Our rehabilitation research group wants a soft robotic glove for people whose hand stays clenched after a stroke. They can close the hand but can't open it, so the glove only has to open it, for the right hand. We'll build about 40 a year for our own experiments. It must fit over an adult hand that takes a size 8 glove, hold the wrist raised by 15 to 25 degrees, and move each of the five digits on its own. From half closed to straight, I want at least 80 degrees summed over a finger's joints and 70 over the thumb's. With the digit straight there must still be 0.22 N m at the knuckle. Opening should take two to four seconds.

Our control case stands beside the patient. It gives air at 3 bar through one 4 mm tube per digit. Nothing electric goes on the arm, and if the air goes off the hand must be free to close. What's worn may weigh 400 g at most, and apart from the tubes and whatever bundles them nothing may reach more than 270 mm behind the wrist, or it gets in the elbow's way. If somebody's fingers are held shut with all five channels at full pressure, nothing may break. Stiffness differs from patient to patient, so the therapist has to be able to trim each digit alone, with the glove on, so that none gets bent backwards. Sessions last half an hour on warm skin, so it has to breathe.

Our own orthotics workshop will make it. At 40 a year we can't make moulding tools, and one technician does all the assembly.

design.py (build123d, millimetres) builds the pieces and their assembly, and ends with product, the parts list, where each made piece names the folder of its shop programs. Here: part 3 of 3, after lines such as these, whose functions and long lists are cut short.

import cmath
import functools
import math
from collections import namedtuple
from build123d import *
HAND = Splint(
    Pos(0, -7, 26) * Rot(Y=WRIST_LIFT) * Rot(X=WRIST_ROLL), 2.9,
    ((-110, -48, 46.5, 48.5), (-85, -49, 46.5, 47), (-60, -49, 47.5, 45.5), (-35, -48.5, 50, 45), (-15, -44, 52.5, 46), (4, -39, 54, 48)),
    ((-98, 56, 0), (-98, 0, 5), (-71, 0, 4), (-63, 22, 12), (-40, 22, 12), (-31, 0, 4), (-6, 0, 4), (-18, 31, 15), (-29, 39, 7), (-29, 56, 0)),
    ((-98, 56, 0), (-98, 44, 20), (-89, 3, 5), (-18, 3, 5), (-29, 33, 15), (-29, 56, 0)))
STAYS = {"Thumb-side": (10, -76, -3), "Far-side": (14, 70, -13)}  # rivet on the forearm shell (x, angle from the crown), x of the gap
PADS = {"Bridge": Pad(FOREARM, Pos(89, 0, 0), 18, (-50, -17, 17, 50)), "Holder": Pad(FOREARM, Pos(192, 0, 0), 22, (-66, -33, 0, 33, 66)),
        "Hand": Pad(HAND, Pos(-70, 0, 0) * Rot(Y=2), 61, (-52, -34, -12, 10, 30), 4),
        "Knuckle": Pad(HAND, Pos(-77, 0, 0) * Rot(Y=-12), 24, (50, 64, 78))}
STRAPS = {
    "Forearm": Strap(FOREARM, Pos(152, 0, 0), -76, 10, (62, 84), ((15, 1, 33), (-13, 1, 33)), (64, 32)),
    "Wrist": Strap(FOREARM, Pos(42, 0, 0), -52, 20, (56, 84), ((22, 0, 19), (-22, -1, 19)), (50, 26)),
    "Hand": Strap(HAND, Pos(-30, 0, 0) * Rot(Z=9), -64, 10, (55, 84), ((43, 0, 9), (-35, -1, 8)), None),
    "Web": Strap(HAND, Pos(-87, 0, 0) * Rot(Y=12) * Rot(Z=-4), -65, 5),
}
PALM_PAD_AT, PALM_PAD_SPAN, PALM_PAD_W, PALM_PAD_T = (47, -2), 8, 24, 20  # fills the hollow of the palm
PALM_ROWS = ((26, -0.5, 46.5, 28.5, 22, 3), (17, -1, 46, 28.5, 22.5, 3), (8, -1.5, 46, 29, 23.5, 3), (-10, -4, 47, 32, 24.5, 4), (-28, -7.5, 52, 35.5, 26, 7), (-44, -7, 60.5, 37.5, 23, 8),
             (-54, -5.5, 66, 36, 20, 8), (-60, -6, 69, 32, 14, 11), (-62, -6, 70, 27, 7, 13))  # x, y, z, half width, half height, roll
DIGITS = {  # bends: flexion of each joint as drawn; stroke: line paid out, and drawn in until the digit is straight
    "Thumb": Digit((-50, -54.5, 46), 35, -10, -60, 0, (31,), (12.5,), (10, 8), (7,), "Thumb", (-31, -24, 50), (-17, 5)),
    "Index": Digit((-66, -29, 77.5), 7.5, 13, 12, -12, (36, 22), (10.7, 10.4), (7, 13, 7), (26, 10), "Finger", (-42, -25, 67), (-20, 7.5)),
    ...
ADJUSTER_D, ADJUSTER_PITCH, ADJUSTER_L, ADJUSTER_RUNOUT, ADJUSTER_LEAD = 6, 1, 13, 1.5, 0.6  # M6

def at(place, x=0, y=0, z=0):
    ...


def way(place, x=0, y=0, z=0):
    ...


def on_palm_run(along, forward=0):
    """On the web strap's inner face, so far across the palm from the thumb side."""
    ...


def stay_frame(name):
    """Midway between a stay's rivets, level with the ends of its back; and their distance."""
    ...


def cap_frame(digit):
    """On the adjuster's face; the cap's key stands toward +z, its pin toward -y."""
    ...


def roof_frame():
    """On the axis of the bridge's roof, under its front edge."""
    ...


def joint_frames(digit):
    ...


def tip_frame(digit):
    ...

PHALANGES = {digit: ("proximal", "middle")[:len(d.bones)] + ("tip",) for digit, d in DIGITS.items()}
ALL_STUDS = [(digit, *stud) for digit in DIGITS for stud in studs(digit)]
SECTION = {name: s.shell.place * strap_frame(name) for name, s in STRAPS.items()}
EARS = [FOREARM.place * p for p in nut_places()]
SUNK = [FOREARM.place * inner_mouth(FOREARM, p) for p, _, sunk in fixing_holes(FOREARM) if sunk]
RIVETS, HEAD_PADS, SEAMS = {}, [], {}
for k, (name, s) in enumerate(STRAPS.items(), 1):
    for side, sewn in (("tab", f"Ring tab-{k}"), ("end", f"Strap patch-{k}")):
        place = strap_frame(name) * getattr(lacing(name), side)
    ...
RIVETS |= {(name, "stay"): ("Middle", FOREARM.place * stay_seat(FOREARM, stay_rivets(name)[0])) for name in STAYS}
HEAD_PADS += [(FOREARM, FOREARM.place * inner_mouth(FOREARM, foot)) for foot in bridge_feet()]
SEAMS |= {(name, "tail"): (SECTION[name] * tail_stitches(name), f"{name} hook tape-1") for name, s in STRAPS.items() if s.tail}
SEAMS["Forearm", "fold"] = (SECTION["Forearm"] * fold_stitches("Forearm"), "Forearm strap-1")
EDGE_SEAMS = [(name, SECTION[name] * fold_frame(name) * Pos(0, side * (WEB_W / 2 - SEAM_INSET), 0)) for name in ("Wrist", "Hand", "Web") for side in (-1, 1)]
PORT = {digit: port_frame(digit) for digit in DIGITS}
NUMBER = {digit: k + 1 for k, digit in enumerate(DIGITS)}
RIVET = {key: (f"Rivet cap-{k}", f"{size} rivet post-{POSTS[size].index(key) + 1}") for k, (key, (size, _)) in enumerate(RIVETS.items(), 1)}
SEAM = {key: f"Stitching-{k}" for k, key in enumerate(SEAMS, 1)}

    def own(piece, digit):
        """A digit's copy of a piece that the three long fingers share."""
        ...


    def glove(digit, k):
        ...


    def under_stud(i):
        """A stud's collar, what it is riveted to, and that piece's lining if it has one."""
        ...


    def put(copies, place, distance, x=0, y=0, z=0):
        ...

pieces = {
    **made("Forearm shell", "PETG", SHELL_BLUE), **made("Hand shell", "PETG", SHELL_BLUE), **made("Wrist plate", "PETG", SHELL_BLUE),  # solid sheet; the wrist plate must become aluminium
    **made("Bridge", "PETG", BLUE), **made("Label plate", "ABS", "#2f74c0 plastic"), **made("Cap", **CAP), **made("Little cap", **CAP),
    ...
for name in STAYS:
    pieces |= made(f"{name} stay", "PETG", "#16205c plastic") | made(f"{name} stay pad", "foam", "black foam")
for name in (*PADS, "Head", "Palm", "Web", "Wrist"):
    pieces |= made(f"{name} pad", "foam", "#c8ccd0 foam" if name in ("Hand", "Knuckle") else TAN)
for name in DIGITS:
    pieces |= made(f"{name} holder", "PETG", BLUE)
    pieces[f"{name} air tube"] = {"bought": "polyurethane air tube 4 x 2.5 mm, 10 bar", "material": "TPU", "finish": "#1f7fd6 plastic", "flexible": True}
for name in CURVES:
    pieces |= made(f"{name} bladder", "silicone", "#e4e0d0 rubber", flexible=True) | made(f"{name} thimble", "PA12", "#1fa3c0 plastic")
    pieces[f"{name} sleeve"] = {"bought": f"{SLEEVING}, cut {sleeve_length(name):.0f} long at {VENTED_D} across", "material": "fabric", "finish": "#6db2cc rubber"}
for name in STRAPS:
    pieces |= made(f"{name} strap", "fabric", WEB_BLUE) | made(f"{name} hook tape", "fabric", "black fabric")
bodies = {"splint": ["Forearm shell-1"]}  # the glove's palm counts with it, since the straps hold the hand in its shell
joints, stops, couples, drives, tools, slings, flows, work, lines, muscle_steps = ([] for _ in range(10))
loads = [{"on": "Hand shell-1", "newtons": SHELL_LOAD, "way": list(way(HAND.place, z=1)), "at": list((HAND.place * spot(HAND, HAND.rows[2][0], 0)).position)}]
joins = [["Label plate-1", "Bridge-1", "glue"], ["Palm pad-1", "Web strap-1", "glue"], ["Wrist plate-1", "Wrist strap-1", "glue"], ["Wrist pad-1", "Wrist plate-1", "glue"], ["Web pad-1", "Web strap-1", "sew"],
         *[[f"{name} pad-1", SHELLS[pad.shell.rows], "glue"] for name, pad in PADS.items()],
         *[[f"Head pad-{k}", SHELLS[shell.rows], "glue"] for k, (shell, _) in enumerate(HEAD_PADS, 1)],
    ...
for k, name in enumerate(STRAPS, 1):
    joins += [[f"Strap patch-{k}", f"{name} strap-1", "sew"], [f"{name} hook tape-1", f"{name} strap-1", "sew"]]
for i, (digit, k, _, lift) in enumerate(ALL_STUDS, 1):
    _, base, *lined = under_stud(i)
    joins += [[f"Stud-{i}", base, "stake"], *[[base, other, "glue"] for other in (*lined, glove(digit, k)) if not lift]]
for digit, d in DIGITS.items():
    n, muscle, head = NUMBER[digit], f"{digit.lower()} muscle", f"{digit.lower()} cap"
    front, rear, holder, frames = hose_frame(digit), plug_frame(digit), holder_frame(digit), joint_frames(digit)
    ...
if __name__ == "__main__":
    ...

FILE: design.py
    def way_in(digit, k, seat):
        """A saddle is carried up the finger from the cuff, on the horn on which its stud is set."""
        inside = [*[f.position for f in joint_frames(digit)[k::-1]], Vector(DIGITS[digit].root), Vector(PALM_ROWS[2][:3]), Vector(PALM_ROWS[0][:3]) + Vector(20, 0, 0)]
        points = [seat.position, at(seat, z=-6), *[p + way(seat, z=2) for p in inside]]
        return [list(b - a) for a, b in zip(points, points[1:])]

    glove_steps = [{"put": ["Glove hand-1", "Glove closure-1", *[glove(digit, k) for digit in DIGITS for k in range(len(PHALANGES[digit]))]]}]
    thimble_steps = {digit: [{"put": [own("thimble", digit)]}] for digit in DIGITS}
    for i, (digit, k, seat, lift) in reversed(list(enumerate(ALL_STUDS, 1))):
        spacer, base, *lined = under_stud(i)
        riveting = [put(spacer, seat, 10, z=1), put(f"Stud-{i}", seat, 10, z=1)]
        if lift:
            thimble_steps[digit] += riveting
        else:
            glove_steps += [{"put": [base], "path": way_in(digit, k, seat)}, *riveting, {"put": lined, "path": way_in(digit, k, seat)}]
    for digit, steps in thimble_steps.items():
        glove_steps += [{"group": f"{digit} thimble", "steps": steps}, put(f"@{digit} thimble", tip_frame(digit), 40, x=1)]

    order = [
        {"put": ["Forearm shell-1"]}, *[put(f"Flange nut-{k}", place, 10, z=-1) for k, place in enumerate(EARS, 1)],
        {"group": "muscles", "steps": [{"put": ["Bridge-1"]}, put("Label plate-1", roof_frame(), 20, z=1), *muscle_steps]},
        {"put": ["@muscles"], "from": [0, 0, 1], "travel": 60},
        *[put(f"Forming screw-{k}", place, 12, z=1) for k, place in enumerate(SUNK, 1)],
        *[put(f"Ear screw-{k}", place, 25, z=1) for k, place in enumerate(EARS, 1)],
        put("Hand shell-1", HAND.place, 30, x=-1),
        *[put(f"{name} stay-1", stay_frame(name)[0], 15, z=-1) for name in STAYS],
        *[put(RIVET[key][1], head, 14, z=-1) for key, (_, head) in RIVETS.items()],
        {"group": "glove", "steps": glove_steps}, put("@glove", HAND.place, 80, z=-1),
        *[step for k, name in enumerate(STRAPS, 1) for step in (
            {"group": f"{name} tab", "steps": [{"put": [f"Ring-{k}"]}, {"put": [f"Ring tab-{k}"], "in_place": "threaded"}, {"put": [SEAM[name, "tab"]], "in_place": "threaded"}]},
            {"group": f"{name} strap", "steps": [
                {"put": [f"{name} strap-1"]}, {"put": [f"{name} hook tape-1"], "in_place": "wound"},  # tape and web pad are sewn on while the strap lies flat
                put(f"Strap patch-{k}", SEAMS[name, "end"][0], 3, z=1),
                *[{"put": [seam], "in_place": "threaded"} for (strap, side), seam in SEAM.items() if strap == name and side != "tab"],
                *[{"put": [f"Edge seam-{i}"], "in_place": "threaded"} for i, (strap, _) in enumerate(EDGE_SEAMS, 1) if strap == name],
                *[{"put": ["Web pad-1"], "in_place": "wound"}] * (name == "Web")]},
            put(f"@{name} tab", SEAMS[name, "tab"][0], 15, z=1), {"put": [f"@{name} strap"], "in_place": "threaded"})],
        # The empty glove is limp: it is pushed aside for the rivets' anvil, and the pads are slid in past it
        *[put(RIVET[key][0], head, 6, z=1) for key, (_, head) in RIVETS.items()],
        *[{"put": [f"{name} pad-1"], "in_place": "threaded"} for name in (*PADS, *[f"{stay} stay" for stay in STAYS])],
        *[{"put": [f"Head pad-{k}"], "in_place": "threaded"} for k in range(1, len(HEAD_PADS) + 1)],
        put("Palm pad-1", SECTION["Web"] * on_palm_run(*PALM_PAD_AT), 30, y=1),
        *[{"put": [f"Wrist {layer}-1"], "path": [[0, 0, 1], [50, 0, 0]]} for layer in ("plate", "pad")],  # in from the rear, just above the strap, and down onto it
        *[put(f"{digit} air tube-1", PORT[digit], 15, z=1) for digit in DIGITS], {"put": ["Cable tie-1"], "in_place": "tied"},
        *[step for digit, n in NUMBER.items() for step in (
            {"group": f"{digit} line", "steps": [{"put": [f"Adjuster-{n}"]}, put(f"Stopper knot-{n}", cap_frame(digit), 15, x=1)]},
            put(f"@{digit} line", cap_frame(digit), ADJUSTER_L, x=-1), {"put": [f"Tip knot-{n}"], "in_place": "tied"})],
    ]

    def stroke(end, digits=DIGITS):
        return {f"{digit.lower()} muscle": DIGITS[digit].stroke[end] for digit in digits}

    product = {
        "name": "Pneumatic finger-extension glove",
        "yearly": 40,
        "pieces": pieces,
        "bodies": bodies,
        "joins": joins,
        "joints": joints,
        "stops": stops,
        "couples": couples,
        "slings": slings,
        "drives": drives,
        "tools": tools,
        # Supply: air at up to 3 bar from the control case (pump, relief valve, five fill and five vent valves, stop button), which stands apart and is left out.
        # Each muscle has its own 4 x 2.5 mm tube into its push-in fitting. Nothing on the arm is electric; without power all muscles vent.
        # Each line is 0.7 mm fluorocarbon (250 N; 140 N or more at a knot), with a stopper knot in its adjuster and a uni knot round the fingertip's stud.
        # It is tied to the wearer's hand with the digit straight and the cap its reserve short of the stop. The adjuster, which is turned with the muscle vented,
        # then sets it so that the filled muscle just straightens the digit: home for a stiff finger, 4 mm out for a lax one, which doesn't stretch the line.
        "cables": lines,
        "order": order,
        "show": [{"move": stroke(0), "seconds": 1.2}, {"move": stroke(1), "seconds": 1.2}, {"move": stroke(0), "seconds": 1},
                 *[{"move": stroke(1, [digit]), "seconds": 0.5} for digit in DIGITS], {"move": dict.fromkeys(stroke(0), 0), "seconds": 0.5}],
        "stands": False,  # it is worn
        "mounted": ["Forearm shell-1"],  # it is strapped to the wearer's arm
        "spec": {"grams": 343,  # with all PETG as sparse print; the solid sheet of shells and wrist plate adds 54
                 "flows": flows, "loads": loads, "work": work},
    }
